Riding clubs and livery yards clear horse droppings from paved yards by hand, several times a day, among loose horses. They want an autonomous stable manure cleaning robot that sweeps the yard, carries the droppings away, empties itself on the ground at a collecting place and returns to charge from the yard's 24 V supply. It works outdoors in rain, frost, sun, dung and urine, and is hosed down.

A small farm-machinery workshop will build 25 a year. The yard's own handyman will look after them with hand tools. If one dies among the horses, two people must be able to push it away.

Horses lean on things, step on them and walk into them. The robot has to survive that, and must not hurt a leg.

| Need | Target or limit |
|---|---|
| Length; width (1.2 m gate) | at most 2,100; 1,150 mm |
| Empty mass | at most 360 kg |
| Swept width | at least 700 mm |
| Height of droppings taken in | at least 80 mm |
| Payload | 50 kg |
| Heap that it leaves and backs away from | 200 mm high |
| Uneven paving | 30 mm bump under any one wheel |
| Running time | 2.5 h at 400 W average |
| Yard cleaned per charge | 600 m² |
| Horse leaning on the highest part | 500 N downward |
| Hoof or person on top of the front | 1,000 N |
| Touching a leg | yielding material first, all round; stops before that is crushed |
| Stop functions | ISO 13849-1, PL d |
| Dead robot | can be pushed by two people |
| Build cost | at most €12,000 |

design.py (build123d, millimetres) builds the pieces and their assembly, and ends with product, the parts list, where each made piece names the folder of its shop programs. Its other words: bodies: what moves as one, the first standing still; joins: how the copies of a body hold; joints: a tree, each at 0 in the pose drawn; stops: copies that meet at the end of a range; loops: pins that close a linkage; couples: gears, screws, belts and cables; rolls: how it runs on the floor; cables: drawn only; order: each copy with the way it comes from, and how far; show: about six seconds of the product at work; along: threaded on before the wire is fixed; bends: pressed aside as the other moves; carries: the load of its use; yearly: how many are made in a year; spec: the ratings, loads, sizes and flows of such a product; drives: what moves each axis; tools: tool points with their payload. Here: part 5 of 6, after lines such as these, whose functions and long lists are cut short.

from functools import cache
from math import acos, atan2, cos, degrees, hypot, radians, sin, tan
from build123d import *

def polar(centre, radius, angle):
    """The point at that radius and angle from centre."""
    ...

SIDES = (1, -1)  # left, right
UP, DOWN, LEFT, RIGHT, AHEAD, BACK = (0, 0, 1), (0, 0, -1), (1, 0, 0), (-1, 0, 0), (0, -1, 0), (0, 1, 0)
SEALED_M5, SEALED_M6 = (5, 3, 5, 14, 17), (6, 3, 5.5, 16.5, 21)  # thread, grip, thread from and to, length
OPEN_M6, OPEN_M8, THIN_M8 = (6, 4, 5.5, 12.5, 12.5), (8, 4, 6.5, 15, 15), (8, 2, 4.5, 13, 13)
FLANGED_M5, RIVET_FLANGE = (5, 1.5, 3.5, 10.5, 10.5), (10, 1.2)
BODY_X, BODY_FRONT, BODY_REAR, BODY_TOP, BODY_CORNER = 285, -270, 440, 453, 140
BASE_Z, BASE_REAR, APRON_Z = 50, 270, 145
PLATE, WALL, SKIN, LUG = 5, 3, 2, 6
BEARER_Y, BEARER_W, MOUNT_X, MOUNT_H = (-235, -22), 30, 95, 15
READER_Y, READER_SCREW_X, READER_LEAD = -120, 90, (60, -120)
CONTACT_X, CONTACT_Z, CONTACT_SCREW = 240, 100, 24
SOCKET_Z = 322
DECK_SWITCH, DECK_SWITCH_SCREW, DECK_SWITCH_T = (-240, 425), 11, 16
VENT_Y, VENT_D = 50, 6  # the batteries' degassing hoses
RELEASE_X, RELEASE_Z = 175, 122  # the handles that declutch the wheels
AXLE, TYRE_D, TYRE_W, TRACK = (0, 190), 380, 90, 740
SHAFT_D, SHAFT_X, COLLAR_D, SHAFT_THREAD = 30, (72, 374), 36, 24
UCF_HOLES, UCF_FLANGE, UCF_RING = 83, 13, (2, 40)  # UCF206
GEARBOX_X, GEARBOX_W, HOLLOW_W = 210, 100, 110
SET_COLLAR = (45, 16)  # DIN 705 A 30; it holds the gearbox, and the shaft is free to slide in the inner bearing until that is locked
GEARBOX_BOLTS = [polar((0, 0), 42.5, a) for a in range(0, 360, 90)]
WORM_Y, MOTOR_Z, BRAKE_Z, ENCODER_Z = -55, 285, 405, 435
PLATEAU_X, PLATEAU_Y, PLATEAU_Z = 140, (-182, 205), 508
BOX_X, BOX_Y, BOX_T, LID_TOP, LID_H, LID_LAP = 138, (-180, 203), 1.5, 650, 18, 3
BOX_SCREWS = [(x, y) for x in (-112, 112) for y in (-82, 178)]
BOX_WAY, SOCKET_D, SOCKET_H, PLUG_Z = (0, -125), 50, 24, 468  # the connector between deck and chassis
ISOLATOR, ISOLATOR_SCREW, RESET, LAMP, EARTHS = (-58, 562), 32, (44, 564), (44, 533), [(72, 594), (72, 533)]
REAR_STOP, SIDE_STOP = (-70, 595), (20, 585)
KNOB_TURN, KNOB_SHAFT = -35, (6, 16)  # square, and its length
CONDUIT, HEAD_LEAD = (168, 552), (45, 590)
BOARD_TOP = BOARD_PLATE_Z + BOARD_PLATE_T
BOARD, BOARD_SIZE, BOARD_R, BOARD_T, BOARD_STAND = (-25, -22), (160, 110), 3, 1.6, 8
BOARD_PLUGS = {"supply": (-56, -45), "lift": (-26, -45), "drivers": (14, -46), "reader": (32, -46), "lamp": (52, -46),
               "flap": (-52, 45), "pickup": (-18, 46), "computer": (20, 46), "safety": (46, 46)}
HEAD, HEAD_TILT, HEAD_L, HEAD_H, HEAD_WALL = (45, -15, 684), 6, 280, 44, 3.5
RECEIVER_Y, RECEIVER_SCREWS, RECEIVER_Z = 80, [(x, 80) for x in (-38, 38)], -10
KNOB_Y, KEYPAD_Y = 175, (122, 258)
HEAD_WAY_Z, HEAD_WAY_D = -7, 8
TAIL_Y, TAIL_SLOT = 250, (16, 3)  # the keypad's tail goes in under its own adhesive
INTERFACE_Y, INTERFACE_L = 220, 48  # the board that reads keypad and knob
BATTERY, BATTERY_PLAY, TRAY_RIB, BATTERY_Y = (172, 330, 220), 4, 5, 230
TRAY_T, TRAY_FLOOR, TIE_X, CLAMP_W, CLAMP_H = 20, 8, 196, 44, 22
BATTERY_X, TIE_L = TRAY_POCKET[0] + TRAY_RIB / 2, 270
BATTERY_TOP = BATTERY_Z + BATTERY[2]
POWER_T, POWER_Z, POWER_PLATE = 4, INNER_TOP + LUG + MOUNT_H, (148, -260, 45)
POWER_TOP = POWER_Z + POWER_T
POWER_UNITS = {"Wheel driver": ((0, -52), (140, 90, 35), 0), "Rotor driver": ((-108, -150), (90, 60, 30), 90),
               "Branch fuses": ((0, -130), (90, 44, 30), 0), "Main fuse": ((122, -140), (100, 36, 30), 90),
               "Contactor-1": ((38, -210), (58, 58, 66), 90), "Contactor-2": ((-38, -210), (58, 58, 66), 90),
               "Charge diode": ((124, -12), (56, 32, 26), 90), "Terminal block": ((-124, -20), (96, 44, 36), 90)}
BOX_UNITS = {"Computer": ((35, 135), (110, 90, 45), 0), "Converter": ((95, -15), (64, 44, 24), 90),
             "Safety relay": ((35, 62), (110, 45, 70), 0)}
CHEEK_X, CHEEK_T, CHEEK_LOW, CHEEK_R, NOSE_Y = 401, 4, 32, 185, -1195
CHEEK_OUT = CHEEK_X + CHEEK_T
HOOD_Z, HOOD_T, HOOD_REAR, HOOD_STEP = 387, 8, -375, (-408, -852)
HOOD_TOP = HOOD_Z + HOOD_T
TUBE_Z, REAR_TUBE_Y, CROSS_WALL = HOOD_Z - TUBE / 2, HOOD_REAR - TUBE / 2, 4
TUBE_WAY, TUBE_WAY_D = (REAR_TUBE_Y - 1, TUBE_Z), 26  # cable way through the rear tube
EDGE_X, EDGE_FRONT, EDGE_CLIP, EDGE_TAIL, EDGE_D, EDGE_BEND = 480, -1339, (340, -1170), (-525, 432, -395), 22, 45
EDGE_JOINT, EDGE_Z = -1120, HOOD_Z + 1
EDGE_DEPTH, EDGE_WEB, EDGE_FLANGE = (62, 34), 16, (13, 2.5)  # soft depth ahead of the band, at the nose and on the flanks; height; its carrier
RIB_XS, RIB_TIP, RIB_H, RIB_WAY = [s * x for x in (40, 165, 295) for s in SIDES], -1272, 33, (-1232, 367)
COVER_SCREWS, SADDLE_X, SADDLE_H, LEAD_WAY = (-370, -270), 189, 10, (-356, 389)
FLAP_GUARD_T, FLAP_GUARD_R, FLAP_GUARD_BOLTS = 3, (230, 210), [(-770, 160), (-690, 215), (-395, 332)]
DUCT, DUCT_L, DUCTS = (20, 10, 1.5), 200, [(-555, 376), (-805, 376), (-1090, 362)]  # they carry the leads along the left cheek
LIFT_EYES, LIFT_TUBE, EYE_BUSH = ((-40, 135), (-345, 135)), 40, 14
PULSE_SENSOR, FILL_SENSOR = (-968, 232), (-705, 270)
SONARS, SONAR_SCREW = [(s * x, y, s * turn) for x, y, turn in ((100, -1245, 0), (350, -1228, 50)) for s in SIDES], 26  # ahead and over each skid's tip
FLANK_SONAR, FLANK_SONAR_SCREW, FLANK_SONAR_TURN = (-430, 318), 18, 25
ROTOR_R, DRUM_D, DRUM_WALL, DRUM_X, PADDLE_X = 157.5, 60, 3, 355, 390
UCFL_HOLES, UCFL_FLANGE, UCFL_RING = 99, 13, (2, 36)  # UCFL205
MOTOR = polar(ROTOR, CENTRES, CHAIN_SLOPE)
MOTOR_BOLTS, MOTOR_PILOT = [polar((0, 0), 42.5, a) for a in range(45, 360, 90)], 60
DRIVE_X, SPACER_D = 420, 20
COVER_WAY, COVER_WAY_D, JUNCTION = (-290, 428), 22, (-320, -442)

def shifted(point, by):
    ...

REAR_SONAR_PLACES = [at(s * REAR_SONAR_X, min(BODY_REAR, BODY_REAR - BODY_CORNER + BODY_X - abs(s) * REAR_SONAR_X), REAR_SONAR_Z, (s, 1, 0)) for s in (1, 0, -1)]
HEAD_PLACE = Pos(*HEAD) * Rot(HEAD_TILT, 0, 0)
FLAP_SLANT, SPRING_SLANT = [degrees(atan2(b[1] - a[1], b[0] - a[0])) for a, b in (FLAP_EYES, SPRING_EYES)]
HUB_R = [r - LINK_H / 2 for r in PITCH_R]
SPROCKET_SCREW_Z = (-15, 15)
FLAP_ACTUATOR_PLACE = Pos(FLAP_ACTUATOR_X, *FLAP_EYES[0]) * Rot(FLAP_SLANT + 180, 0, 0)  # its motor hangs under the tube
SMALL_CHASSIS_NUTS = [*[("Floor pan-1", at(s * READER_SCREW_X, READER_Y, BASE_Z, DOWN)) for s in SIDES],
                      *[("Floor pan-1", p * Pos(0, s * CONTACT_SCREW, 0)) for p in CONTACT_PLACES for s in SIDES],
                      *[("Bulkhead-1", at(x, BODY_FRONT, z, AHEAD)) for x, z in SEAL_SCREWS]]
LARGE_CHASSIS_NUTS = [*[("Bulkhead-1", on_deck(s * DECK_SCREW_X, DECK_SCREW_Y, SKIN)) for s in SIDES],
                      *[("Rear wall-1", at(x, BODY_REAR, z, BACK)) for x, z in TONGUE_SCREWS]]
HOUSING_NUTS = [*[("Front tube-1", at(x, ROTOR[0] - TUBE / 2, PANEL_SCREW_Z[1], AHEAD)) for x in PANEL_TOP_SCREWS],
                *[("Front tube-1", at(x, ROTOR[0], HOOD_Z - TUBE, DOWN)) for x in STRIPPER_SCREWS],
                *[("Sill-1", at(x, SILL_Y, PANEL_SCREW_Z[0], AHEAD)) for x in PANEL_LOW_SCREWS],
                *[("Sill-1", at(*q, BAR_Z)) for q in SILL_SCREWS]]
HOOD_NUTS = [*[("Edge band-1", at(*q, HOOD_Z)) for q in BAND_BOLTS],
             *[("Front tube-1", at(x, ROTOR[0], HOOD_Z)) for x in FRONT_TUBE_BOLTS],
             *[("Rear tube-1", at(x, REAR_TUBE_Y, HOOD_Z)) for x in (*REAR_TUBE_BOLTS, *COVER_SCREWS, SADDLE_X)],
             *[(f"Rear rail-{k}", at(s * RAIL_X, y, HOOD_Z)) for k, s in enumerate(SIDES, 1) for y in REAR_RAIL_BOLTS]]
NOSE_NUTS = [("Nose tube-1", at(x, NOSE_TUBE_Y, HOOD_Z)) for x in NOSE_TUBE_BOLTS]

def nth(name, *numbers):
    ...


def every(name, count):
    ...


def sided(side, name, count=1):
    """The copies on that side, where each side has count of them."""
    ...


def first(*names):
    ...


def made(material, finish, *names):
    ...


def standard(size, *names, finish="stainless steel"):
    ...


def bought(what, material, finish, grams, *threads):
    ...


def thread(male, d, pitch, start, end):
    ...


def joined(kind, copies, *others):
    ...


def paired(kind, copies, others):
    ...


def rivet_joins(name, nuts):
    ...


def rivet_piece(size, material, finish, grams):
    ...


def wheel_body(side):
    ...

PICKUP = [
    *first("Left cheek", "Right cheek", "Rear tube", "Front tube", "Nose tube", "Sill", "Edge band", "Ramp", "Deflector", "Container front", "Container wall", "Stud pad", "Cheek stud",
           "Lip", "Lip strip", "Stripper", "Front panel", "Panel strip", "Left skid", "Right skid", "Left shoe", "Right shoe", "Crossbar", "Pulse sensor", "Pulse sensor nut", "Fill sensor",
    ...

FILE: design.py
ROCKER = [
    *first("Beam", "Rocker shaft"), "End washer-3", "Lock washer-3", "End bolt-3",
    *[c for name in ("Support arm", "Wheel scraper", "Support sleeve", "Support washer", "Support bolt") for c in every(name, 2)],
]

STEEL, STAINLESS, ZINC, BRIGHT = "mild steel S235", "stainless steel 304", "zinc steel", "stainless steel"
BLUE, BLACK, WHITE = "#0a8fe6 paint", "#1b2129 paint", "#e6e2d8 plastic"
GEARMOTOR = "spur and worm gearbox 240:1 with 24 V 200 W 3000 rpm motor, spring brake 0.8 Nm and encoder 500 ppr, declutching lever, hollow shaft 30"
ROTOR_MOTOR = "gear motor 24 V 600 W 3000 rpm, 8:1, shaft 20"
LIFT_UNIT = "self-locking screw actuator 24 V 3.5 A, 3500 N, stroke 125, push only (splined rod), IP66, settable end switches, reed switch on the rod and potentiometer"
FLAP_UNIT = "self-locking screw actuator 24 V 2.5 A, 1500 N, stroke 150, own overload cut-out at 300 N running out, IP66, settable end switches and potentiometer"
UCF, UCFL = "flange bearing UCF206, double-lip seals", "flange bearing UCFL205, double-lip seals"
CASTER = "sprung swivel castor 110, polyurethane, plate 105 x 80, spring 100 to 150 N over 35 mm, 150 kg on its stop"
GAS_SPRING = "stainless gas spring 22 x 10, 900 N run out and 1120 N run in, stroke 120, 395 between eyes"
SUPPORT_UNIT = "outdoor omni wheel 200 x 50 with polyurethane rollers 50 on sealed bearings, and axle sleeve, 200 kg"
WHEEL_UNIT, ISOLATOR_UNIT = "pneumatic wheel 3.50-8, ribbed, 4 holes on PCD 100", "rotary isolator switch 48 V 100 A, two detents"
CONTACT_EDGE = "safety bumper made to measure, EPDM over foam on an aluminium angle, two channels, switches within 5 mm"
DECK_CONNECTOR = "keyed round connector M50, finger-safe, 2 x 100 A, 2 x 45 A and 36 signal contacts"

SONAR_UNIT = "ultrasonic obstacle sensor 24 V 0.6 W, IP67, beam 120 degrees wide and 40 high, 0.03 to 2.5 m, with a settable near limit and taught masking of fixed echoes"

PIECES = {
    **made(STEEL, ZINC, "Floor pan", "Side plate", "Inner plate", "Bulkhead", "Rear wall", "Shelf", "Beam", "Anchor tube", "Anchor lug", "Support arm", "Bearer",
           "Rocker tube", "Rocker bracket", "Wheel scraper", "Torque arm", "End washer", "Fender top", "Fender skirt", "Left fender end", "Right fender end", "Battery clamp", "Wheel hub"),
    **made("structural steel S355", ZINC, "Rocker shaft"),
    **made("steel C45", "blackened steel", "Stub shaft"),
    **made("steel DC01", BLUE, "Deck", "Left deck side", "Right deck side", "Deck frame", "Control box", "Box lid", "Lid channel"),
    **made("steel DC01", BLACK, "Chain guard", "Motor cover"),
    **made(STEEL, BLACK, "Drive plate"),
    **made("galvanised steel DX51D", "#aab6b9 steel", "Front panel"),
    **made(STAINLESS, BRIGHT, "Wrap disc", "Left cheek", "Right cheek", "Rear tube", "Front tube", "Nose tube", "Nose rib", "Lead duct", "Sill", "Rear rail", "Edge band", "Gusset", "Ramp", "Deflector",
           "Container front", "Container wall", "Pivot lug", "Lift lever", "Stud pad", "Cheek stud", "Flap stud", "Clevis pin", "Pivot sleeve", "Flap shell", "Flap tube", "Flap sector",
           "Crank sector", "Rotor tube", "Rotor hub", "Paddle carrier", "Paddle strip", "Idle journal", "Drive journal", "Lip strip", "Panel strip", "Skirt strip", "Tensioner sleeve"),
    **made("aluminium 5052-H32", "aluminium", "Power plate", "Board plate", "Flap guard", "Crank shroud"),
    **made("aluminium 6061-T6", "aluminium", "Lid post", "Drive spacer", "Guard standoff"),
    **made("HDPE", "#10151b plastic", "Hood", "Hood nose", "Battery tray"),
    **made("HDPE", WHITE, "Left skid", "Right skid", "Left shoe", "Right shoe", "Crossbar", "Lip", "Stripper", "Tensioner"),
    **made("acetal (POM)", WHITE, "Pivot bush"),
    **made("rubber NR", "black rubber", "Paddle", "Side skirt"),
    **made("rubber EPDM", "black rubber", "Port seal", "Clamp pad"),
    **made("foam", "black rubber", "Deck gasket", "Lid gasket"),
    **made("PA12", "#46525e plastic", "Head top", "Head base"),
    **made("PA12", "#1b2129 plastic", "Head mount"),
    **made("FR4", "green plastic", "Control board"),

    # A screw that has neither lock nut nor lock washer goes in with medium thread locker.
    **standard("ISO4017 M6x25", "Paddle screw"), **standard("ISO4017 M8x16", "Gearbox bolt", "Motor bolt"),
    **standard("ISO4017 M8x20", "Caster bolt"), **standard("ISO4017 M8x45", "Rear spring bolt"), **standard("ISO4017 M8x35", "Front spring bolt"), **standard("ISO4017 M8x60", "Tensioner bolt"),
    **standard("ISO4017 M10x30", "Wheel bearing bolt", "End bolt"), **standard("ISO4017 M10x50", "Torque bolt"), **standard("ISO4017 M12x16", "Wheel bolt"),
    **standard("ISO4017 M12x40", "Pivot bolt"), **standard("ISO4017 M12x55", "Support bolt"), **standard("ISO4017 M14x40", "Rotor bearing bolt"),
    **standard("ISO7380 M4x6", "Edge screw"), **standard("ISO7380 M4x8", "Isolator screw"), **standard("ISO7380 M4x25", "Deck switch screw"), **standard("ISO7380 M5x12", "Lid side screw", finish=BLUE),
    **standard("ISO7380 M5x10", "Bonding screw"), **standard("ISO7380 M5x12", "Lap screw"), **standard("ISO7380 M5x16", "Lip screw", "Reader screw", "Contact screw", "Seal screw"),
    **standard("ISO7380 M6x12", "Cheek screw"), **standard("ISO7380 M6x16", "Panel screw", "Panel strip screw"), **standard("ISO7380 M6x20", "Deck screw", "Tongue screw", "Skirt screw"),
    **standard("ISO7380 M8x16", "Guard screw", "Standoff screw", "Shroud screw", "Lid screw", "Post screw"), **standard("ISO7380 M8x25", "Hood screw"),
    **standard("ISO7380 M8x30", "Skid screw", "Cover screw"), **standard("ISO7380 M8x35", "Drive plate bolt", "Flap guard screw", "Saddle screw"),
    **standard("ISO4762 M3x8", "Sonar screw", "Flank sonar screw"), **standard("ISO4762 M3x14", "Board screw", "Knob screw"), **standard("ISO4762 M4x8", "Box unit screw"),
    **standard("ISO4762 M4x10", "Power unit screw"), **standard("ISO4762 M5x8", "Fender screw"), **standard("ISO4762 M6x10", "Mount screw"), **standard("ISO4762 M6x25", "Box screw"),
    **standard("ISO4762 M6x40", "Foot screw"), **standard("ISO10642 M6x25", "Shoe screw"), **standard("ISO10642 M6x35", "Crossbar screw"), **standard("ISO10642 M6x40", "Stripper screw", "Crossbar end screw"),
    **standard("ISO4026 M6x6", "Wheel set screw", "Rotor set screw"), **standard("ISO4026 M6x8", "Clutch set screw"), **standard("ISO4026 M6x10", "Sprocket set screw"),
    **standard("ISO4026 M8x8", "Collar set screw"), **standard("TAPPING 2.9x9.5", "Receiver screw", "Interface screw"), **standard("TAPPING 3.5x16", "Head screw"), **standard("INSERT M6x12", "Head insert", finish="brass"),
    **standard("ISO10511 M4", "Deck switch nut"), **standard("ISO7040 M5", "Bonding nut", "Lap nut"), **standard("ISO7040 M6", "Paddle nut", "Skirt nut", "Cheek nut"),
    **standard("ISO7040 M8", "Caster nut", "Tie nut", "Tie rod jam nut", "Drive plate nut", "Flap guard nut", "Tensioner nut", "Spring nut"),
    **standard("ISO7040 M10", "Torque nut"), **standard("ISO7040 M12", "Pivot nut"), **standard("ISO7040 M14", "Rotor bearing nut"),
    **standard("ISO7089 M5", "Seal washer"), **standard("ISO7089 M12", "Support washer"),
    **standard("CLINCH M6", "Deck clinch nut"), **standard("DIN6799 9", "Clevis clip", "Stud clip"), **standard("ROD M8x270", "Tie rod"), **standard("GLAND M12", "Lead gland", finish="black plastic"),

    "Small chassis rivet nut": rivet_piece(SEALED_M5, STEEL, ZINC, 3),
    "Large chassis rivet nut": rivet_piece(SEALED_M6, STEEL, ZINC, 6),
    "Housing rivet nut": rivet_piece(OPEN_M6, STAINLESS, BRIGHT, 3.5),
    "Hood rivet nut": rivet_piece(OPEN_M8, STAINLESS, BRIGHT, 5),
    "Nose rivet nut": rivet_piece(THIN_M8, STAINLESS, BRIGHT, 4.5),
    **{name: bought("wide washer DIN 9021 8.4 x 24 x 2", STAINLESS, BRIGHT, 6) for name in ("Hood washer", "Tensioner washer", "Spring washer")},
    **{name: bought("heavy washer 6.4 x 20 x 3", STAINLESS, BRIGHT, 6.7) for name in ("Deck washer", "Tongue washer")},
    "Box rivet nut": {**rivet_piece(FLANGED_M5, STAINLESS, BRIGHT, 2), "bought": "flanged rivet nut M5, open end, body 7 x 10.5"},
    "Shim pack": bought("stainless shim rings DIN 988 20 x 28, pack of 3 mm", STAINLESS, BRIGHT, 7),
    "Spring sleeve": bought("stainless spacer 12 x 8.4 x 15", STAINLESS, BRIGHT, 6.8),
    "Rear spring spacer": bought("stainless spacer 20 x 8.4 x 12", STAINLESS, BRIGHT, 24.5),
    "Lid washer": bought("bonded sealing washer 8.4 x 16, stainless with EPDM", STAINLESS, BRIGHT, 1.5),
    "Weld nut": bought("weld nut DIN 929 M10", STEEL, ZINC, 11, thread(False, 10, 1.5, (0, 0, -1.2), (0, 0, 8))),
    "Lock washer": bought("wedge lock washer pair M10", STAINLESS, BRIGHT, 2.5),
    "Set collar": bought("set collar DIN 705 A 30", STEEL, ZINC, 107, thread(False, 8, 1.25, (0, SHAFT_D / 2, SET_COLLAR[1] / 2), (0, SET_COLLAR[0] / 2, SET_COLLAR[1] / 2))),
    "Rocker bush": bought("flanged polymer plain bearing 40 x 44 x 20, flange 52 x 2", "PA6-GF30", "grey plastic", 9),
    "Wheel key": bought("parallel key DIN 6885 A 8 x 7 x 40", "steel C45", "steel", 17),
    "Rotor key": bought("parallel key DIN 6885 A 8 x 7 x 28", "steel C45", "steel", 12),
    "Motor key": bought("parallel key DIN 6885 A 6 x 6 x 22", "steel C45", "steel", 6),
    "Spring pin": bought("spring pin ISO 8752 8 x 45, stainless", STAINLESS, BRIGHT, 10),
    "Plate spacer": bought("aluminium spacer 14 x 6.6 x 10", "aluminium 6061-T6", "aluminium", 3.2),
    "Hood sleeve": bought("stainless spacer 12 x 8.4 x 8", STAINLESS, BRIGHT, 3.6),
    "Board spacer": bought("nylon spacer 6 x 3.4 x 8", "PA6", "black plastic", 0.2),
    **{name: bought(f"open grommet for a hole of {d}", "rubber EPDM", "black rubber", grams) for name, d, grams in (
        ("Cheek grommet", TUBE_WAY_D, 2.5), ("Cover grommet", COVER_WAY_D, 1.7), ("Head grommet", HEAD_WAY_D, 0.4))},
    **{name: bought(f"panel nut M{d} x {pitch}", "brass C360", "nickel", 5, thread(False, d, pitch, (0, 0, 0), (0, 0, 4))) for name, d, pitch in (
        ("Socket nut", 22, 1.5), ("Stop button nut", 22, 1.5), ("Reset button nut", 22, 1.5), ("Lamp nut", 12, 1), ("Jog knob nut", 12, 1), ("Conduit nut", 25, 1.5), ("Lead gland nut", 12, 1.5),
        ("Pulse sensor nut", 12, 1), ("Fill sensor nut", 18, 1), ("Rear sonar nut", 18, 1), ("Release nut", 12, 1))},
    "Deck socket nut": bought("panel nut M50 x 1.5", "brass C360", "nickel", 22, thread(False, SOCKET_D, 1.5, (0, 0, 0), (0, 0, 4))),
    "Wheel bearing": bought(UCF, "cast iron", "#3c4650 paint", 900),
    "Wheel bearing ring": bought(UCF, "bearing steel 100Cr6", "steel", 200, thread(False, 6, 1, (0, 15, UCF_RING[1] - 4.5), (0, 22, UCF_RING[1] - 4.5))),
    "Rotor bearing": bought(UCFL, "cast iron", "#3c4650 paint", 480),
    "Rotor bearing ring": bought(UCFL, "bearing steel 100Cr6", "steel", 130, thread(False, 6, 1, (0, 12.5, UCFL_RING[1] - 4.5), (0, 18, UCFL_RING[1] - 4.5))),
    "Wheel gearbox": bought(GEARMOTOR, "aluminium A380", "aluminium", 4800, *[thread(False, 8, 1.25, (s * GEARBOX_W / 2, *b), (s * (GEARBOX_W / 2 - 16), *b)) for s in SIDES for b in GEARBOX_BOLTS]),
    "Wheel gearbox output": bought(GEARMOTOR, "steel C45", "steel", 740),
    "Wheel motor": bought(GEARMOTOR, STEEL, BLACK, 2700),
    "Wheel brake": bought(GEARMOTOR, STEEL, ZINC, 700),
    "Wheel encoder": bought(GEARMOTOR, "PA6", "black plastic", 100),
    "Torque bush": bought("bonded rubber bush 10 x 25 x 30, steel sleeves", STEEL, "black rubber", 45),
    "Tyre": bought(WHEEL_UNIT, "rubber NR", "#24211e rubber", 1900),
    "Rim": bought(WHEEL_UNIT, STEEL, "#c9cdd0 paint", 1700),
    "Support wheel": bought(SUPPORT_UNIT, "PA6", WHITE, 1500),
    "Support sleeve": bought(SUPPORT_UNIT, STAINLESS, BRIGHT, 70),
    "Caster plate": bought(CASTER, STEEL, ZINC, 600),
    "Caster fork": bought(CASTER, STEEL, ZINC, 900),
    "Caster wheel": bought(CASTER, "PA6", "#b59c62 plastic", 450),
    "Lift actuator": bought(LIFT_UNIT, "aluminium A380", "#30363c paint", 3300),
    "Lift rod": bought(LIFT_UNIT, STAINLESS, BRIGHT, 500),
    "Lift rod bush": bought(LIFT_UNIT, "phosphor bronze", "bronze", 9),
    "Gas spring": bought(GAS_SPRING, STAINLESS, BRIGHT, 260),
    "Gas spring rod": bought(GAS_SPRING, STAINLESS, BRIGHT, 130),
    "Flap actuator": bought(FLAP_UNIT, "aluminium A380", "#30363c paint", 1500),
    "Flap rod": bought(FLAP_UNIT, STAINLESS, BRIGHT, 350),
    "Flap rod bush": bought(FLAP_UNIT, "phosphor bronze", "bronze", 9),
    "Rotor gearmotor": bought(ROTOR_MOTOR, "aluminium A380", "#d5d8d8 paint", 7800, *[thread(False, 8, 1.25, (*b, 0), (*b, -16)) for b in MOTOR_BOLTS]),
    "Rotor gearmotor shaft": bought(ROTOR_MOTOR, "steel C45", "steel", 200),
    "Motor sprocket": bought("sprocket 08B-1, 15 teeth, bore 20 with keyway", "steel C45", "steel", 400, thread(False, 6, 1, (0, 12.8, SPROCKET_SCREW_Z[0]), (0, HUB_R[0], SPROCKET_SCREW_Z[0]))),
    "Clutch sprocket": bought("friction torque limiter, set to 30 Nm, with sprocket 08B-1, 19 teeth, bore 25 with keyway", "steel C45", "steel", 750,
                              thread(False, 6, 1, (0, 15.8, SPROCKET_SCREW_Z[1]), (0, 24, SPROCKET_SCREW_Z[1]))),
    "Chain": bought("roller chain 08B-1, 98 links", "steel C45", "blackened steel", 860),
    "Front contact edge": bought(CONTACT_EDGE + ", nose, 62 deep", "rubber EPDM", "#3d4248 rubber", 800),
    "Left contact edge": bought(CONTACT_EDGE + ", long side, 34 deep", "rubber EPDM", "#3d4248 rubber", 330),
    "Right contact edge": bought(CONTACT_EDGE + ", short side, 34 deep", "rubber EPDM", "#3d4248 rubber", 125),
    "Battery": bought("sealed lead-acid battery 12 V 100 Ah with central degassing", "ABS", "#4a4f55 plastic", 30500),
    "Rubber mount": bought("rubber mount 25 x 15, M6 male and female", "rubber NR", "black rubber", 22, thread(True, 6, 1, (0, 0, 0), (0, 0, -LUG)), thread(False, 6, 1, (0, 0, MOUNT_H), (0, 0, MOUNT_H - 8))),
    "Wheel driver": bought("dual motor driver 24 V 2 x 30 A, CAN, with brake outputs, encoder inputs and a safe enable", "aluminium 6063-T6", "black anodised aluminium", 450),
    "Rotor driver": bought("motor driver 24 V 60 A, CAN, with current limit, a braking stop and a safe enable", "aluminium 6063-T6", "black anodised aluminium", 220),
    "Branch fuses": bought("fuse block 24 V with minus bar: fuses 40 A, 50 A and 10 A", "PBT-GF30 V0", "grey plastic", 140),
    "Main fuse": bought("fuse holder with 80 A fuse", "PBT-GF30 V0", "red plastic", 90),
    "Charge diode": bought("ideal diode 24 V 40 A with a 30 A fuse", "aluminium 6063-T6", "black anodised aluminium", 80),
    "Contactor": bought("contactor 100 A, coil 24 V 2 W", "PBT-GF30 V0", "black plastic", 380),
    "Terminal block": bought("terminal block 24 V 100 A with signal terminals", "PA6-GF30 V0", "grey plastic", 180),
    "Computer": bought("navigation computer 12 V 15 W with gyro and CAN", "aluminium 6063-T6", "aluminium", 550),
    "Converter": bought("DC converter 24 V to 12 V 40 W, with a 3 A input fuse", "aluminium 6063-T6", "aluminium", 130),
    "Safety relay": bought("programmable safety relay 24 V 3 W, PL d, with reset, encoder and sensor inputs and CAN", "PA6-GF30 V0", "yellow plastic", 260),
    "Isolator": bought(ISOLATOR_UNIT, "PA6-GF30 V0", "black plastic", 260, *[thread(False, 4, 0.7, (0, s * ISOLATOR_SCREW, -BOX_T), (0, s * ISOLATOR_SCREW, -BOX_T - 10)) for s in SIDES]),
    "Isolator shaft": bought(ISOLATOR_UNIT, "brass C360", "brass", 25, thread(False, 3, 0.5, (0, 0, KNOB_SHAFT[1]), (0, 0, KNOB_SHAFT[1] - 12))),
    "Isolator knob": bought("knob for a square shaft of 6", "PA6", "black plastic", 20),
    "Stop button": bought("emergency stop button 22 with mushroom head 40, turn to release, two contacts, 24 V 3 A", "PA6", "red plastic", 60, thread(True, 22, 1.5, (0, 0, 0), (0, 0, -20))),
    "Stop collar": bought("emergency stop plate 60", "PC", "yellow plastic", 3),
    "Reset button": bought("shrouded push button 22, 24 V 3 A", "PA6", "#b9a58a plastic", 50, thread(True, 22, 1.5, (0, 0, 0), (0, 0, -20))),
    "Breather": bought("self-adhesive vent membrane on a polyester carrier, IP67", "PET", "black plastic", 0.5),
    "Deck socket": bought(DECK_CONNECTOR + ": panel half", "aluminium 6061-T6", "aluminium", 190, thread(True, SOCKET_D, 1.5, (0, 0, 0), (0, 0, -22))),
    "Deck plug": bought(DECK_CONNECTOR + ": angled cable half", "aluminium 6061-T6", "aluminium", 240, thread(False, SOCKET_D, 1.5, (0, 0, -10), (0, 0, -22))),
    "Release handle": bought("locking pull handle with Bowden cable, M12 bush", "PA6", "black plastic", 70, thread(True, 12, 1, (0, 0, 0), (0, 0, -20))),
    "Rear sonar": bought("ultrasonic obstacle sensor M18, 24 V 0.6 W, IP67", "brass C360", "nickel", 35, thread(True, 18, 1, (0, 0, 0), (0, 0, -24))),
    "Lead saddle": bought("cable saddle for a lead of 9", "PA6", "black plastic", 28),
    "Lamp": bought("signal lamp with an M12 body, 24 V 0.5 W", "PC", "#d9a866 plastic", 10, thread(True, 12, 1, (0, 0, 0), (0, 0, -25))),
    "Service socket": bought("charging socket 24 V 20 A with cap", "brass C360", "nickel", 60, thread(True, 22, 1.5, (0, 0, 0), (0, 0, -20))),
    "Conduit gland": bought("conduit gland M25", "PA6", "black plastic", 20, thread(True, 25, 1.5, (0, 0, 0), (0, 0, -11))),
    "Charging contact": bought("sprung charging contact 24 V 30 A in an insulating block", "brass C360", "brass", 90),
    "Transponder reader": bought("transponder reader 24 V 3 W, IP68, 14 thick", "PA6", "black plastic", 300),
    "Deck switch": bought("plunger limit switch 24 V 3 A, IP67, 5 mm of overtravel", "PA6", "black plastic", 40),
    "Pulse sensor": bought("inductive sensor M12, range 4 mm on any metal, 24 V 0.2 W", "brass C360", "nickel", 25, thread(True, 12, 1, (0, 0, 0), (0, 0, 35))),
    "Fill sensor": bought("ultrasonic sensor M18, 24 V 0.6 W", "brass C360", "nickel", 45, thread(True, 18, 1, (0, 0, 0), (0, 0, 32))),
    "Sonar": bought(SONAR_UNIT, "PA6", "black plastic", 35),
    "Flank sonar": bought(SONAR_UNIT + ", in an angled housing", "PA6", "black plastic", 30),
    "Junction box": bought("junction box with terminals and glands, IP67", "PC", "black plastic", 230),
    "Receiver": bought("satellite position receiver and radio module 12 V 2 W, serial, with patch and chip antennas", "FR4", "green plastic", 47),
    "Key interface": bought("CAN input module 12 V 0.5 W for a key matrix 3 x 5, an encoder and a serial port", "FR4", "green plastic", 12),
    "Keypad": bought("membrane keypad 3 x 5, self-adhesive, with a flat tail of 8 ways", "PET", "#c8d2d8 plastic", 9),
    "Jog knob": bought("jog knob with its encoder, M12 bush", "PA6", "black plastic", 15, thread(True, 12, 1, (0, 0, 0), (0, 0, -13))),
}

PIECES["Shelf"]["threads"] = [thread(False, 8, 1.25, (s * TIE_X, BATTERY_Y, PLATE), (s * TIE_X, BATTERY_Y, 0)) for s in SIDES]
PIECES["Left cheek"]["threads"] = [thread(False, d, 1, (CHEEK_T / 2, *q), (-CHEEK_T / 2, *q)) for d, q in ((12, PULSE_SENSOR), (18, FILL_SENSOR))]


def cable(d, finish, body, *stations):
    """Stations are (point, direction); a body's name among them holds for those after it."""
    through = []
    for station in stations:
        if isinstance(station, str):
            body = station
        else:
            through.append([body, list(station[0]), list(station[1])])
    return {"d": d, "finish": finish, "through": through}


def terminal(name, row, along_row=0):
    """A terminal on the top of a unit, in its row 1 or -1."""
    centre, (length, w, high), turn = {**POWER_UNITS, **BOX_UNITS}[name]
    return (*polar(polar(centre, along_row, turn), row * (w / 2 - 6), turn + 90), (POWER_TOP if name in POWER_UNITS else BOARD_TOP) + high)


def plug(name):
    """The top of a socket on the control board."""
    return (*shifted(BOARD, BOARD_PLUGS[name]), BOARD_TOP + BOARD_STAND + BOARD_T + (12 if name in ("supply", "lift", "flap") else 7))


def post(side, end):
    """A battery's front (-1, plus) or rear (1, minus) post."""
    return side * BATTERY_X, BATTERY_Y + end * (BATTERY[1] / 2 - 30), BATTERY_TOP + 14


def arch(a, b, top):
    """Stations of a loop that rises from a, crosses at that height and comes down on b."""
    span = hypot(b[0] - a[0], b[1] - a[1])
    way, r = ((b[0] - a[0]) / span, (b[1] - a[1]) / span, 0), min(span / 2, top - a[2], top - b[2])
    crest = [(a[0] + way[0] * k, a[1] + way[1] * k, top) for k in ((r, span - r) if span > 2 * r + 5 else (span / 2,))]
    rise, fall = [[((q[0], q[1], top - r), w)] if top - r > q[2] + 5 else [] for q, w in ((a, UP), (b, DOWN))]
    return [(a, UP), *rise, *[(q, way) for q in crest], *fall, (b, DOWN)]


def block_way(k):
    """One of the terminal block's eighteen ways."""
    return terminal("Terminal block", k % 3 - 1, 11 * (k // 3) - 42)


def socket_way(x, y):
    """A contact on the deck socket, inside the control box."""
    return (*shifted(BOX_WAY, (x, y)), PLATEAU_Z + BOX_T + SOCKET_H)


def in_head(x, y, z, way):
    """A station in the head's own frame."""
    return tuple((HEAD_PLACE * Pos(x, y, z)).position), tuple((Rot(HEAD_TILT, 0, 0) * Pos(way)).position)


def in_duct(k, x):
    """Stations through a lead duct, that far from the cheek."""
    return [((CHEEK_OUT + x, DUCTS[k][0] + s * DUCT_L / 2, DUCTS[k][1]), AHEAD) for s in SIDES]


def on_sonar(k, side):
    """A sonar's socket on its left (1) or right (-1) side."""
    x, y, turn = SONARS[k]
    return *polar((x, y), 18 * side, turn), SONAR_LEAD_Z


RED, DARK, GREY, ORANGE = "red plastic", "black rubber", "grey plastic", "#e8a33c plastic"
ISOLATOR_SIDE, JUNCTION_Z, LOOSE_Z = ISOLATOR[0] + 24, HOOD_TOP + SKIN + 26, HOOD_TOP + 5
SONAR_LEAD_Z, FLANK_SOCKET = HOOD_Z - 23, (DRIVE_X + FLAP_GUARD_T + 20, FLANK_SONAR[0] + 12, FLANK_SONAR[1])
SOCKET_YS, SOCKET_TOP = [INTERFACE_Y + s * INTERFACE_L / 2 for s in (-1, 1)], RECEIVER_Z + 9  # on the key interface
LOOM_Z, JUMPER_X, WEB_Z = 474, EDGE_X - 12, HOOD_TOP - 1 - EDGE_WEB

# Rails.
#   24 V, 80 A: batteries in series, main fuse, isolator, contactors 1 and 2 in series, branch fuses with the minus bar; 16 mm2.
#   24 V drive branches, dead when stopped: wheel driver 40 A and rotor driver 50 A on 6 mm2, control board 10 A on 1.5 mm2.
#   24 V logic: from the isolator through the converter's 3 A fuse to the safety relay, and on to the board's safety plug.
#   12 V, 3 A: converter to computer and head. 5 V, 0.5 A: on the board, whose 1 A fuse also guards the sensors' leads.
#   Charging, 30 A: the plus contact and the service socket feed the main fuse's load side through the charge diode, so that they are dead
#   away from the dock and charge with the contactors open; the minus contact ends at the minus bar.
#   All that passes between chassis and box runs from the terminal block through one loom to the deck's plug. Its loop lets the deck be laid
#   on the fender; unplugged, nothing in the box is live.
# Loads and inputs.
#   Wheel motors (10 A, 22 A peak), their brakes (0.5 A) and encoders: wheel driver, one cable each; it hands the encoders on to the safety relay.
#   Rotor motor (31 A, 45 A peak): rotor driver, through the box, the conduit and the junction box; 6 mm2.
#   Lift (3.5 A) and flap (2.5 A) actuators with their potentiometers: the board's two relay bridges, with a shunt and its amplifier in their return.
#   Pulse and fill sensors and the two front sonars' ranges: the board's pickup plug, through the conduit. Reader and lamp: their own plugs.
#   Keypad (flat tail), jog knob and the receiver with its radio: the key interface in the head, which the head's lead joins to the computer with 12 V and CAN.
#   Drivers, computer and safety relay: CAN, with a TVS pair at each of the board's two bus plugs.
#   Both stop buttons, deck switch, reset button, contact edges (orange leads, and jumpers on to the side pieces), the switching outputs of the nine sonars
#   (two ahead, two over the skids' tips, two on the flanks, three behind) and the reed switch on the lift's rod: the safety relay.
#   It feeds both contactor coils and the safe enables of wheel and rotor driver, each by a lead of its own through the terminal block;
#   the coils of the board's four relays draw their current through its contact.
# What the safety relay does.
#   A stop button or the deck switch drops the contactors and the brakes close; after that, and after switching on, only the reset button starts the robot.
#   An edge or a sonar stops all five drives without the computer: it takes both enables away and opens the relay coils' contact, and an edge
#   drops the contactors too. From standstill only the wheels are freed, to creep away; once all is clear for 5 s the robot goes on by itself.
#   Skids, chain guard and support wheels reach as far out as the side edges, which therefore feel only what is above them. A leg or post there is kept off
#   by the corner and flank sonars: they stop the robot 150 from it.
#   The pickup's six sonars are taught the fixed echoes of rim, shroud and chain guard, and pass over them. The two ahead also ignore all within 200 of
#   their faces, where the orange leads swing, and stop the robot when something is 150 before the bumper.
#   The wheels may run ahead or turn, and the rotor may run, only while the lift's rod is in, with the pickup down. Lifted, the robot only backs
#   straight away under its rear sonars.
#   Speeds: 0.15 m/s ahead and 0.12 in reverse; 0.25 only while it is led by hand with a key held. It turns along arcs, with the nose at 0.08 m/s sideways.
#   Near an echo, and into the dock, the wheels push with 350 N at most.
#   At a friction of 0.25 it stops from 0.15 m/s in 5 (switching) + 12 (80 ms) + 8 (braking) = 25. The bumper gives half its depth: 31 at the nose and
#   26 at its corners. Sideways it stops in 5 + 6 + 3 = 14 of the side edges' 17.
CABLES = [
    cable(9, RED, "chassis", *arch(post(1, 1), post(-1, -1), 445)),
    cable(9, RED, "chassis", *arch(post(1, -1), terminal("Main fuse", 1, 36), 445)),
    cable(9, DARK, "chassis", *arch(post(-1, 1), terminal("Branch fuses", 1, -36), 455)),
    cable(9, RED, "chassis", *arch(terminal("Contactor-2", 1, -10), terminal("Contactor-1", -1, -10), 400)),
    cable(9, RED, "chassis", *arch(terminal("Contactor-1", 1, 12), terminal("Branch fuses", 1, 0), 395)),
    cable(8, DARK, "chassis", *arch(terminal("Branch fuses", -1, 36), terminal("Wheel driver", -1, 40), 360)),
    cable(8, DARK, "chassis", *arch(terminal("Branch fuses", -1, -36), terminal("Rotor driver", -1, -20), 355)),
    *[cable(d, finish, "chassis", (terminal("Wheel driver", -1, s * x), UP), ((s * (x + 12), -92, z - 32), (s, -0.6, 2)), ((s * 150, -140 + k, z), (s, -0.3, 0)),
            ((s * (GEARBOX_X - 25), y - 32, z), (s, 0.4, 0)), ((s * GEARBOX_X, y, z), BACK))
      for s in SIDES for d, finish, x, y, z, k in ((7, DARK, 62, WORM_Y - 58, BRAKE_Z - 37, 0), (4, GREY, 54, WORM_Y - 50, BRAKE_Z + 19, 8), (4, GREY, 48, WORM_Y - 38, ENCODER_Z + 9, 20))],
    *[cable(6, finish, "chassis", ((s * CONTACT_X, BASE_REAR - 22, CONTACT_Z), AHEAD), ((s * 170, 150, CONTACT_Z), (-s, -1, 0)), ((s * 60, 90, 120), (-s, -1, 0.5)), ((s * 40, 38, 190), UP),
            *arch((s * 38, 27, POWER_TOP), end, 372)) for s, finish, end in zip(SIDES, (RED, DARK), (terminal("Charge diode", 1, 18), terminal("Branch fuses", 1, -20)))],
    cable(6, RED, "chassis", *arch(terminal("Charge diode", -1, -18), terminal("Main fuse", -1, -36), 348)),
    cable(6, DARK, "chassis", *arch(terminal("Charge diode", 1, -18), terminal("Branch fuses", 1, 22), 385)),
    cable(6, DARK, "chassis", ((0, BODY_REAR - 24, SOCKET_Z), AHEAD), ((0, 402, 345), UP), ((0, 402, 400), UP), ((10, 370, 432), AHEAD), ((10, 200, 432), AHEAD), ((60, 50, 415), (1, -1, -0.4)),
          (terminal("Charge diode", 1, 0), DOWN)),
    cable(4, GREY, "chassis", *arch(terminal("Wheel driver", 1, -60), terminal("Rotor driver", 1, 30), 365)),
    # The batteries' degassing hoses, out through the floor, and the Bowden cables that declutch the wheels
    *[cable(VENT_D, "clear", "chassis", ((s * BATTERY_X, VENT_Y, BATTERY_TOP - 16), DOWN), ((s * BATTERY_X, VENT_Y, BASE_Z - 5), DOWN)) for s in SIDES],
    *[cable(5, DARK, "chassis", ((s * RELEASE_X, BASE_REAR - 24, RELEASE_Z), AHEAD), ((s * GEARBOX_X, 30, AXLE[1] - 66), AHEAD)) for s in SIDES],
    # To the terminal block
    *[cable(d, finish, "chassis", *arch(start, block_way(k), top)) for k, d, finish, start, top in (
        (0, 9, RED, terminal("Main fuse", 1, -36), 420), (1, 9, RED, terminal("Contactor-2", -1, 10), 405), (2, 8, DARK, terminal("Rotor driver", -1, 20), 360),
        (3, 6, DARK, terminal("Branch fuses", -1, 0), 385), (4, 4, DARK, terminal("Branch fuses", -1, 18), 375), (5, 4, GREY, terminal("Contactor-2", 1, 12), 390),
        (7, 4, GREY, terminal("Contactor-1", -1, 12), 412), (6, 4, GREY, terminal("Wheel driver", 1, -50), 350), (9, 4, GREY, terminal("Wheel driver", 1, -40), 356),
        (17, 4, GREY, terminal("Rotor driver", 1, 10), 430))],
    cable(6, DARK, "chassis", ((0, LIFT_EYES[0][0] - 22, LIFT_EYES[0][1] + 67), BACK), ((0, -10, 215), (0, 1, 0.7)), *arch((0, 24, POWER_Z - 10), block_way(10), 385)),
    cable(4, GREY, "chassis", ((*READER_LEAD, BASE_Z + 14), UP), ((50, -70, 200), (-0.3, 1, 1)), *arch((18, 24, POWER_Z - 5), block_way(12), 368)),
    cable(4, GREY, "chassis", ((DECK_SWITCH[0], BODY_FRONT + WALL + DECK_SWITCH_T / 2, DECK_SWITCH[1] - 24), DOWN), ((-200, -235, 372), (1, 0.6, 0)), ((-146, -170, 385), (0.1, 1, 0)),
          ((-140, -70, 385), BACK), (block_way(8), DOWN)),
    *[cable(4, GREY, "chassis", (tuple((p * Pos(0, 0, -26)).position), (-s, -1, 0)), *stations, (block_way(k), DOWN)) for p, s, k, stations in zip(REAR_SONAR_PLACES, (1, 0, -1), (13, 11, 14), (
        [((206, 270, 280), AHEAD), ((210, 130, 330), (0, -1, 0.5)), ((150, 54, 376), RIGHT), ((-60, 40, 376), (-1, -0.3, 0))],
        [((-14, 402, 296), (-0.3, 0, 1)), ((-20, 402, 400), UP), ((-20, 370, 432), AHEAD), ((-20, 200, 432), AHEAD), ((-70, 40, 415), (-1, -1, -0.4))],
        [((-206, 270, 280), AHEAD), ((-210, 130, 330), (0, -1, 0.5)), ((-170, 36, 372), (0.6, -1, 0))]))],
    # The loom's service loop
    cable(24, DARK, "chassis", (terminal("Terminal block", 0, 34), UP), ((-124, 14, LOOM_Z - 80), UP), ((-124, 94, LOOM_Z), BACK), ((-124, 150, LOOM_Z), BACK), ((-10, 255, LOOM_Z), LEFT),
          ((104, 150, LOOM_Z), AHEAD), ((52, 30, LOOM_Z), (-0.6, -1, 0)), ((BOX_WAY[0], BOX_WAY[1] + 40, PLUG_Z + 2), AHEAD)),
    # In the control box
    cable(9, RED, "chassis", (socket_way(6, -14), UP), ((6, -139, 556), UP), ((ISOLATOR_SIDE, -145, 588), RIGHT)),
    cable(9, RED, "chassis", (socket_way(-7, -12), UP), ((ISOLATOR_SIDE, -140, 561), RIGHT)),
    *[cable(d, finish, "chassis", *arch(socket_way(*way), end, top)) for d, finish, way, end, top in (
        (6, DARK, (-19, -1), plug("supply"), 585), (6, DARK, (-3, 18), plug("lift"), 572), (4, GREY, (5, 19), plug("drivers"), 570), (4, GREY, (12, 15), plug("reader"), 574),
        (6, GREY, (-3, 5), terminal("Safety relay", -1, -45), 626), (4, GREY, (18, -3), terminal("Safety relay", -1, 30), 626), (4, GREY, (8, 2), terminal("Safety relay", -1, 15), 626),
        (4, DARK, (18, 7), terminal("Converter", 1, -22), 580))],
    cable(4, RED, "chassis", ((ISOLATOR[0], BOX_Y[0] + 52, 590), BACK), ((0, -92, 600), (1, 0.4, 0)), ((90, -60, 585), (1, 0.6, -0.8)), (terminal("Converter", -1, -22), DOWN)),
    cable(4, DARK, "chassis", *arch(terminal("Converter", -1, 18), terminal("Computer", -1, 48), 620)),
    cable(4, DARK, "chassis", *arch(terminal("Converter", 1, 10), terminal("Safety relay", -1, 48), 618)),
    cable(4, GREY, "chassis", *arch(plug("computer"), terminal("Computer", -1, -40), 622)),
    cable(4, GREY, "chassis", *arch(plug("safety"), terminal("Safety relay", -1, -8), 615)),
    cable(4, GREY, "chassis", *arch(terminal("Safety relay", 1, 10), terminal("Computer", -1, -10), 612)),
    cable(4, GREY, "chassis", ((RESET[0], BOX_Y[0] + 44, RESET[1]), BACK), ((RESET[0], -60, 605), (0, 1, 0.5)), ((38, 30, 626), BACK), (terminal("Safety relay", -1, 2), DOWN)),
    cable(4, GREY, "chassis", ((REAR_STOP[0], BOX_Y[1] - 43, REAR_STOP[1]), AHEAD), ((-72, 125, 605), (0, -1, 0.4)), ((-35, 90, 622), (1, -0.4, 0)), (terminal("Safety relay", 1, -30), DOWN)),
    cable(4, GREY, "chassis", ((BOX_X - 43, *SIDE_STOP), RIGHT), ((72, 20, 600), (-0.3, 0, 1)), ((72, 32, 615), BACK), (terminal("Safety relay", -1, 39), DOWN)),
    cable(3, GREY, "chassis", ((LAMP[0], BOX_Y[0] + 26, LAMP[1]), BACK), ((38, -100, 552), (-0.2, 1, 0.5)), ((30, -80, 556), (-0.2, 1, 0)), (plug("lamp"), DOWN)),
    cable(3, "green plastic", "chassis", ((EARTHS[0][0], BOX_Y[0] + 10, EARTHS[0][1]), BACK), ((95, -110, 585), (0.3, 1, -0.3)), ((*BOX_SCREWS[2], BOARD_TOP + 6), DOWN)),
    cable(3, "green plastic", "chassis", ((EARTHS[1][0], BOX_Y[0] + 10, EARTHS[1][1]), BACK), ((55, -128, 548), (-1, 0.2, 0.2)), ((28, -132, 550), RIGHT), (socket_way(16, -12), DOWN)),
    # Head
    cable(5, DARK, "chassis", (terminal("Computer", 1, 10), UP), ((HEAD_LEAD[0], BOX_Y[1] - 10, HEAD_LEAD[1]), BACK), ((HEAD_LEAD[0], BOX_Y[1] + 26, HEAD_LEAD[1]), BACK),
          ((HEAD[0], 305, 660), UP), in_head(0, HEAD_L + 8, HEAD_WAY_Z, AHEAD), in_head(0, HEAD_L - 8, HEAD_WAY_Z, AHEAD), in_head(0, SOCKET_YS[1], -5, AHEAD)),
    cable(4, GREY, "chassis", in_head(0, SOCKET_YS[0], -5, AHEAD), in_head(0, RECEIVER_Y + 22, -4, AHEAD)),
    cable(3, GREY, "chassis", in_head(0, KNOB_Y, HEAD_H / 2 - 14, (0, 0.6, -1)), in_head(0, SOCKET_YS[0] + 4, SOCKET_TOP, (0, 1, -0.6))),
    cable(1, GREY, "chassis", in_head(0, TAIL_Y, HEAD_H / 2, DOWN), in_head(0, TAIL_Y, HEAD_H / 2 - 6, DOWN), in_head(0, SOCKET_YS[1] - 4, SOCKET_TOP, DOWN)),
    # Into the conduit: rotor motor, flap, pickup sensors and contact edges
    *[cable(d, finish, "chassis", *stations, ((20 - BOX_X, CONDUIT[0] + y, CONDUIT[1] + z), RIGHT), ((-BOX_X - 20, CONDUIT[0] + y, CONDUIT[1] + z), RIGHT)) for d, finish, y, z, stations in (
        (8, DARK, -4, 0, [(socket_way(-12, 9), UP), ((-22, -95, 595), (-0.6, 1, 0.8)), ((-100, 0, 600), (-0.4, 1, -0.3)), ((-104, 70, 562), (0.1, 1, -0.4)), ((-92, 130, 550), BACK)]),
        (5, DARK, 4, -3, [(plug("flap"), UP), ((-76, 70, 562), BACK), ((-78, 140, 549), BACK)]),
        (4, GREY, 5, 2.5, [(plug("pickup"), UP), ((-45, 70, 575), (-0.4, 1, 0)), ((-75, 150, 560), (-0.5, 1, -0.2))]),
        (3, GREY, 1, 6, [(terminal("Safety relay", 1, -48), UP), ((-34, 95, 610), (-0.4, 1, 0)), ((-50, 165, 568), (-0.8, 0.4, -0.4))]))],
    cable(25, DARK, "chassis", ((-BOX_X - 20, *CONDUIT), RIGHT), ((-250, 160, 530), (-1, -0.1, -0.3)), ((-400, 120, 472), (-1, -0.35, -0.25)), ((-472, 94, 442), (-0.65, -0.35, -0.7)),
          ((-494, 66, 380), (-0.1, -0.4, -1)),
          ((-492, -20, 280), (0, -1, -0.35)), ((-488, -190, 305), (0, -1, 0.3)), "pickup", ((-484, -350, 385), (0.05, -1, 0.45)), ((JUNCTION[0] - 74, JUNCTION[1], JUNCTION_Z), LEFT)),
    # From the junction box
    cable(9, DARK, "pickup", ((COVER_WAY[0], JUNCTION[1] - 28, COVER_WAY[1]), AHEAD), ((COVER_WAY[0], MOTOR[0] + 62, COVER_WAY[1]), AHEAD)),
    cable(9, ORANGE, "pickup", ((JUNCTION[0] + 60, JUNCTION[1] - 12, LOOSE_Z + 8), LEFT), ((-172, -468, LOOSE_Z + 4), (0.3, -1, 0)), ((-170, -560, LOOSE_Z + 2), AHEAD), ((-176, -690, LOOSE_Z + 2), AHEAD), ((-162, -888, LOOSE_Z + 2), (0.15, -1, 0)),
          ((-138, -1062, LOOSE_Z + 6), (0.05, -1, 0)), ((-143, -1280, LOOSE_Z + 10), (-0.05, -1, 0)), ((-148, EDGE_FRONT - 6, LOOSE_Z + 3), (-0.1, -1, -0.55)),
          ((-154, EDGE_FRONT - 26, 345), DOWN), ((-172, EDGE_FRONT - 16, 255), (-0.4, 0, -1)), ((-224, EDGE_FRONT - 12, 227), RIGHT),
          ((-280, EDGE_FRONT - 6, 275), (-0.55, 0, 1)), ((-318, EDGE_FRONT, EDGE_Z - EDGE_D / 2), (-0.35, 0, 1))),

    cable(9, ORANGE, "pickup", ((JUNCTION[0] + 60, JUNCTION[1] + 2, LOOSE_Z + 8), LEFT), ((-190, -390, LOOSE_Z + 4), (1, 1, -0.1)), ((-110, -360, 388), LEFT),
          ((SADDLE_X - 30, *LEAD_WAY), LEFT), ((SADDLE_X + 30, *LEAD_WAY), LEFT), ((300, -352, 389), LEFT),
          ((366, -395, LOOSE_Z + 5), (0.1, -1, 0)), ((368, -470, LOOSE_Z + 1), (-0.08, -1, 0)), ((310, -828, LOOSE_Z + 1), (-0.2, -1, 0)), ((250, -1102, LOOSE_Z + 2), (-0.1, -1, 0)), ((250, -1280, LOOSE_Z + 12), AHEAD),
          ((247, EDGE_FRONT - 5, LOOSE_Z + 4), (-0.1, -1, -0.5)), ((238, EDGE_FRONT - 23, 370), (-0.3, 0, -1)), ((189, EDGE_FRONT - 10, 328), RIGHT), ((125, EDGE_FRONT, EDGE_Z - EDGE_D / 2), (-0.6, 0, 1))),
    *[cable(4, DARK, "pickup", ((s * JUMPER_X, EDGE_JOINT - 15, WEB_Z), DOWN), ((s * JUMPER_X, EDGE_JOINT, WEB_Z - 15), BACK), ((s * JUMPER_X, EDGE_JOINT + 15, WEB_Z), UP)) for s in SIDES],
    # Through the rear tube and the ducts: corner and front sonars, pulse sensor, fill sensor, flap actuator; and the left flank's sonar
    *[cable(d, finish, "pickup", ((JUNCTION[0] - 40 + 8 * k, JUNCTION[1] + 28, HOOD_TOP + 36), BACK), ((-400, -352, 395), (-1, 0.1, -0.8)), ((-432, REAR_TUBE_Y + y + 22, TUBE_Z + z), AHEAD),
            ((-CHEEK_X, REAR_TUBE_Y + y, TUBE_Z + z), LEFT), ((CHEEK_OUT, REAR_TUBE_Y + y, TUBE_Z + z), LEFT), *stations)
      for k, (d, finish, y, z, stations) in enumerate((
          (4, GREY, -7, 1, [((419, -418, 371), AHEAD), *in_duct(0, 4), *in_duct(1, 4), *in_duct(2, 6), ((396, -1208, SONAR_LEAD_Z), RIGHT), (on_sonar(2, 1), (-1, -0.6, 0))]),
          (3, GREY, -6.5, -3, [((422, -418, 374), AHEAD), *in_duct(0, 7.6), *in_duct(1, 11), ((417, -917, 358), DOWN), ((417, -917, 250), DOWN), ((445, -930, 232), (1, -0.3, 0)),
                            ((457, -952, 232), AHEAD), ((PADDLE_X + 47, *PULSE_SENSOR), RIGHT)]),
          (3, GREY, -3.5, -6.5, [((425, -418, 374), AHEAD), *in_duct(0, 10.8), ((416, -668, 360), DOWN), ((416, -672, 305), (0, -0.2, -1)), ((445, -684, 291), (1, -0.3, 0)),
                           ((459, -697, 280), (0, -0.5, -1)), ((CHEEK_X + 41, *FILL_SENSOR), RIGHT)]),
          (5, DARK, -1, -1.5, [((429, -418, 372), AHEAD), *in_duct(0, 15.2), ((420, -682, 355), (0, -0.5, -1)), ((420, -715, 300), (0.1, -0.7, -1)),
                            "flap actuator", (tuple((FLAP_ACTUATOR_PLACE * Pos(0, -190, 42)).position), (0, *polar((0, 0), -1, FLAP_SLANT)))]),
          (4, GREY, 4, -4, [((436, -388, 345), DOWN), (FLANK_SOCKET, AHEAD)])))],
    cable(4, GREY, "pickup", ((JUNCTION[0] - 48, JUNCTION[1] + 28, HOOD_TOP + 36), BACK), ((-412, -358, 395), (-1, 0, -0.8)), ((-443, -380, 340), (0, -0.6, -1)),
          ((-FLANK_SOCKET[0], *FLANK_SOCKET[1:]), AHEAD)),
    # From sonar to sonar, through the nose's ribs
    *[cable(4, GREY, "pickup", (start, RIGHT), *[((x, *RIB_WAY), RIGHT) for x in sorted(RIB_XS, reverse=True) if end[0] < x < start[0]], (end, RIGHT))
      for start, end in ((on_sonar(2, -1), on_sonar(0, 1)), (on_sonar(0, -1), on_sonar(1, 1)), (on_sonar(1, -1), on_sonar(3, 1)))],
]
SPRING_NAMES = ("left gas spring", "right gas spring")

product = {
    "name": "Stable manure robot",
    "yearly": 25,
    "pieces": PIECES,
    "bodies": {
        "chassis": first("Floor pan"),
        "left wheel": wheel_body(1),
        "right wheel": wheel_body(-1),
        "caster fork": first("Caster fork"),
        "caster wheel": first("Caster wheel"),
        "rocker": ROCKER,
        "left support wheel": nth("Support wheel", 1),
        "right support wheel": nth("Support wheel", 2),
        "pickup": PICKUP,
        "rotor": [*first("Rotor tube", "Idle journal", "Drive journal", "Rotor key", "Clutch sprocket", "Clutch set screw"), *every("Paddle screw", 20), *every("Paddle nut", 20),
                  *[c for name in ("Rotor hub", "Spring pin", "Rotor bearing ring", "Rotor set screw") for c in every(name, 2)],
                  *[c for name in ("Paddle carrier", "Paddle", "Paddle strip") for c in every(name, 4)]],
        "motor shaft": first("Rotor gearmotor shaft", "Motor key", "Motor sprocket", "Sprocket set screw"),
        "flap": [*first("Flap shell", "Flap tube", "Crank sector", "Flap sector", "Flap stud"), *nth("Pivot bush", 3, 4), "Stud clip-2"],
        "lift actuator": first("Lift actuator"),
        "lift rod": first("Lift rod", "Lift rod bush"),
        "flap actuator": first("Flap actuator"),
        "isolator": first("Isolator shaft", "Isolator knob", "Knob screw"),
        "flap rod": first("Flap rod", "Flap rod bush"),
        **{name: sided(s, "Gas spring") for s, name in zip(SIDES, SPRING_NAMES)},
        **{name + " rod": sided(s, "Gas spring rod") for s, name in zip(SIDES, SPRING_NAMES)},
    },
    "joins": [
        # MIG fillet welds
        *joined("weld", every("Side plate", 2), *first("Floor pan", "Bulkhead", "Rear wall", "Shelf")),
        *joined("weld", every("Inner plate", 2), *first("Floor pan", "Bulkhead", "Rocker bracket", "Anchor tube", "Shelf"), *every("Bearer", 2)),
        *joined("weld", first("Floor pan"), "Bulkhead-1", "Shelf-1", "Rocker bracket-1"), ["Shelf-1", "Rear wall-1", "weld"],
        *joined("weld", every("Anchor lug", 2), "Anchor tube-1"), *joined("weld", first("Rocker tube"), "Bulkhead-1", "Rocker bracket-1"),
        *joined("weld", every("Support arm", 2) + first("Rocker shaft"), "Beam-1"), *paired("weld", every("Wheel scraper", 2), every("Support arm", 2)),
        *[join for s in SIDES for join in paired("weld", sided(s, "Weld nut", 8), 4 * sided(s, "Inner plate") + 4 * sided(s, "Side plate"))],
        *[join for name in ("Fender skirt", "Left fender end", "Right fender end") for join in paired("weld", every("Fender top", 2), every(name, 2))], ["Lid channel-1", "Box lid-1", "weld"],
        *joined("weld", first("Left deck side", "Right deck side"), "Deck-1", "Deck frame-1"), ["Deck frame-1", "Deck-1", "weld"],
        # TIG welds; those under the hood are dressed flush
        *joined("weld", first("Left cheek", "Right cheek"), *first("Rear tube", "Front tube", "Nose tube", "Sill", "Ramp", "Deflector", "Container front", "Container wall", "Edge band")),
        ["Container front-1", "Ramp-1", "weld"], *joined("weld", every("Lead duct", len(DUCTS)), "Left cheek-1"),
        *joined("weld", [*every("Pivot lug", 2), *every("Lift lever", 2), *every("Rear rail", 2), "Container wall-1"], "Rear tube-1"),
        *joined("weld", every("Rear rail", 2), "Front tube-1"), *joined("weld", first("Nose tube") + every("Gusset", 2), "Edge band-1"),
        *joined("weld", every("Nose rib", len(RIB_XS)), "Nose tube-1", "Edge band-1"),
        *joined("weld", first("Stud pad"), "Left cheek-1", "Cheek stud-1"), ["Flap stud-1", "Crank sector-1", "weld"],
        *joined("weld", first("Crank sector", "Flap sector"), "Flap shell-1", "Flap tube-1"), ["Flap tube-1", "Flap shell-1", "weld"],
        *joined("weld", every("Rotor hub", 2) + every("Paddle carrier", 4), "Rotor tube-1"),
        # Pressed and set
        *paired("press", every("Pivot bush", 4), every("Pivot lug", 2) + first("Crank sector", "Flap sector")),
        *paired("press", every("Torque bush", 2), every("Torque arm", 2)), *paired("press", every("Spring pin", 2), every("Rotor hub", 2)),
        *joined("press", every("Deck clinch nut", 4), "Deck-1"), *joined("crimp", every("Box rivet nut", 4), "Control box-1"), *joined("press", every("Head insert", 4), "Head base-1"),
        *joined("press", every("Rocker bush", 2), "Rocker tube-1"),
        *rivet_joins("Small chassis rivet nut", SMALL_CHASSIS_NUTS), *rivet_joins("Large chassis rivet nut", LARGE_CHASSIS_NUTS),
        *rivet_joins("Housing rivet nut", HOUSING_NUTS), *rivet_joins("Hood rivet nut", HOOD_NUTS), *rivet_joins("Nose rivet nut", NOSE_NUTS),
        # These are screwed; between them lies only a sealant that stays soft
        ["Control box-1", "Deck-1", "glue"], ["Head mount-1", "Box lid-1", "glue"], ["Head top-1", "Head base-1", "glue"],
        # Adhesive
        ["Keypad-1", "Head top-1", "glue"], ["Lid gasket-1", "Box lid-1", "glue"], ["Deck gasket-1", "Deck frame-1", "glue"], ["Breather-1", "Control box-1", "glue"],
    ],
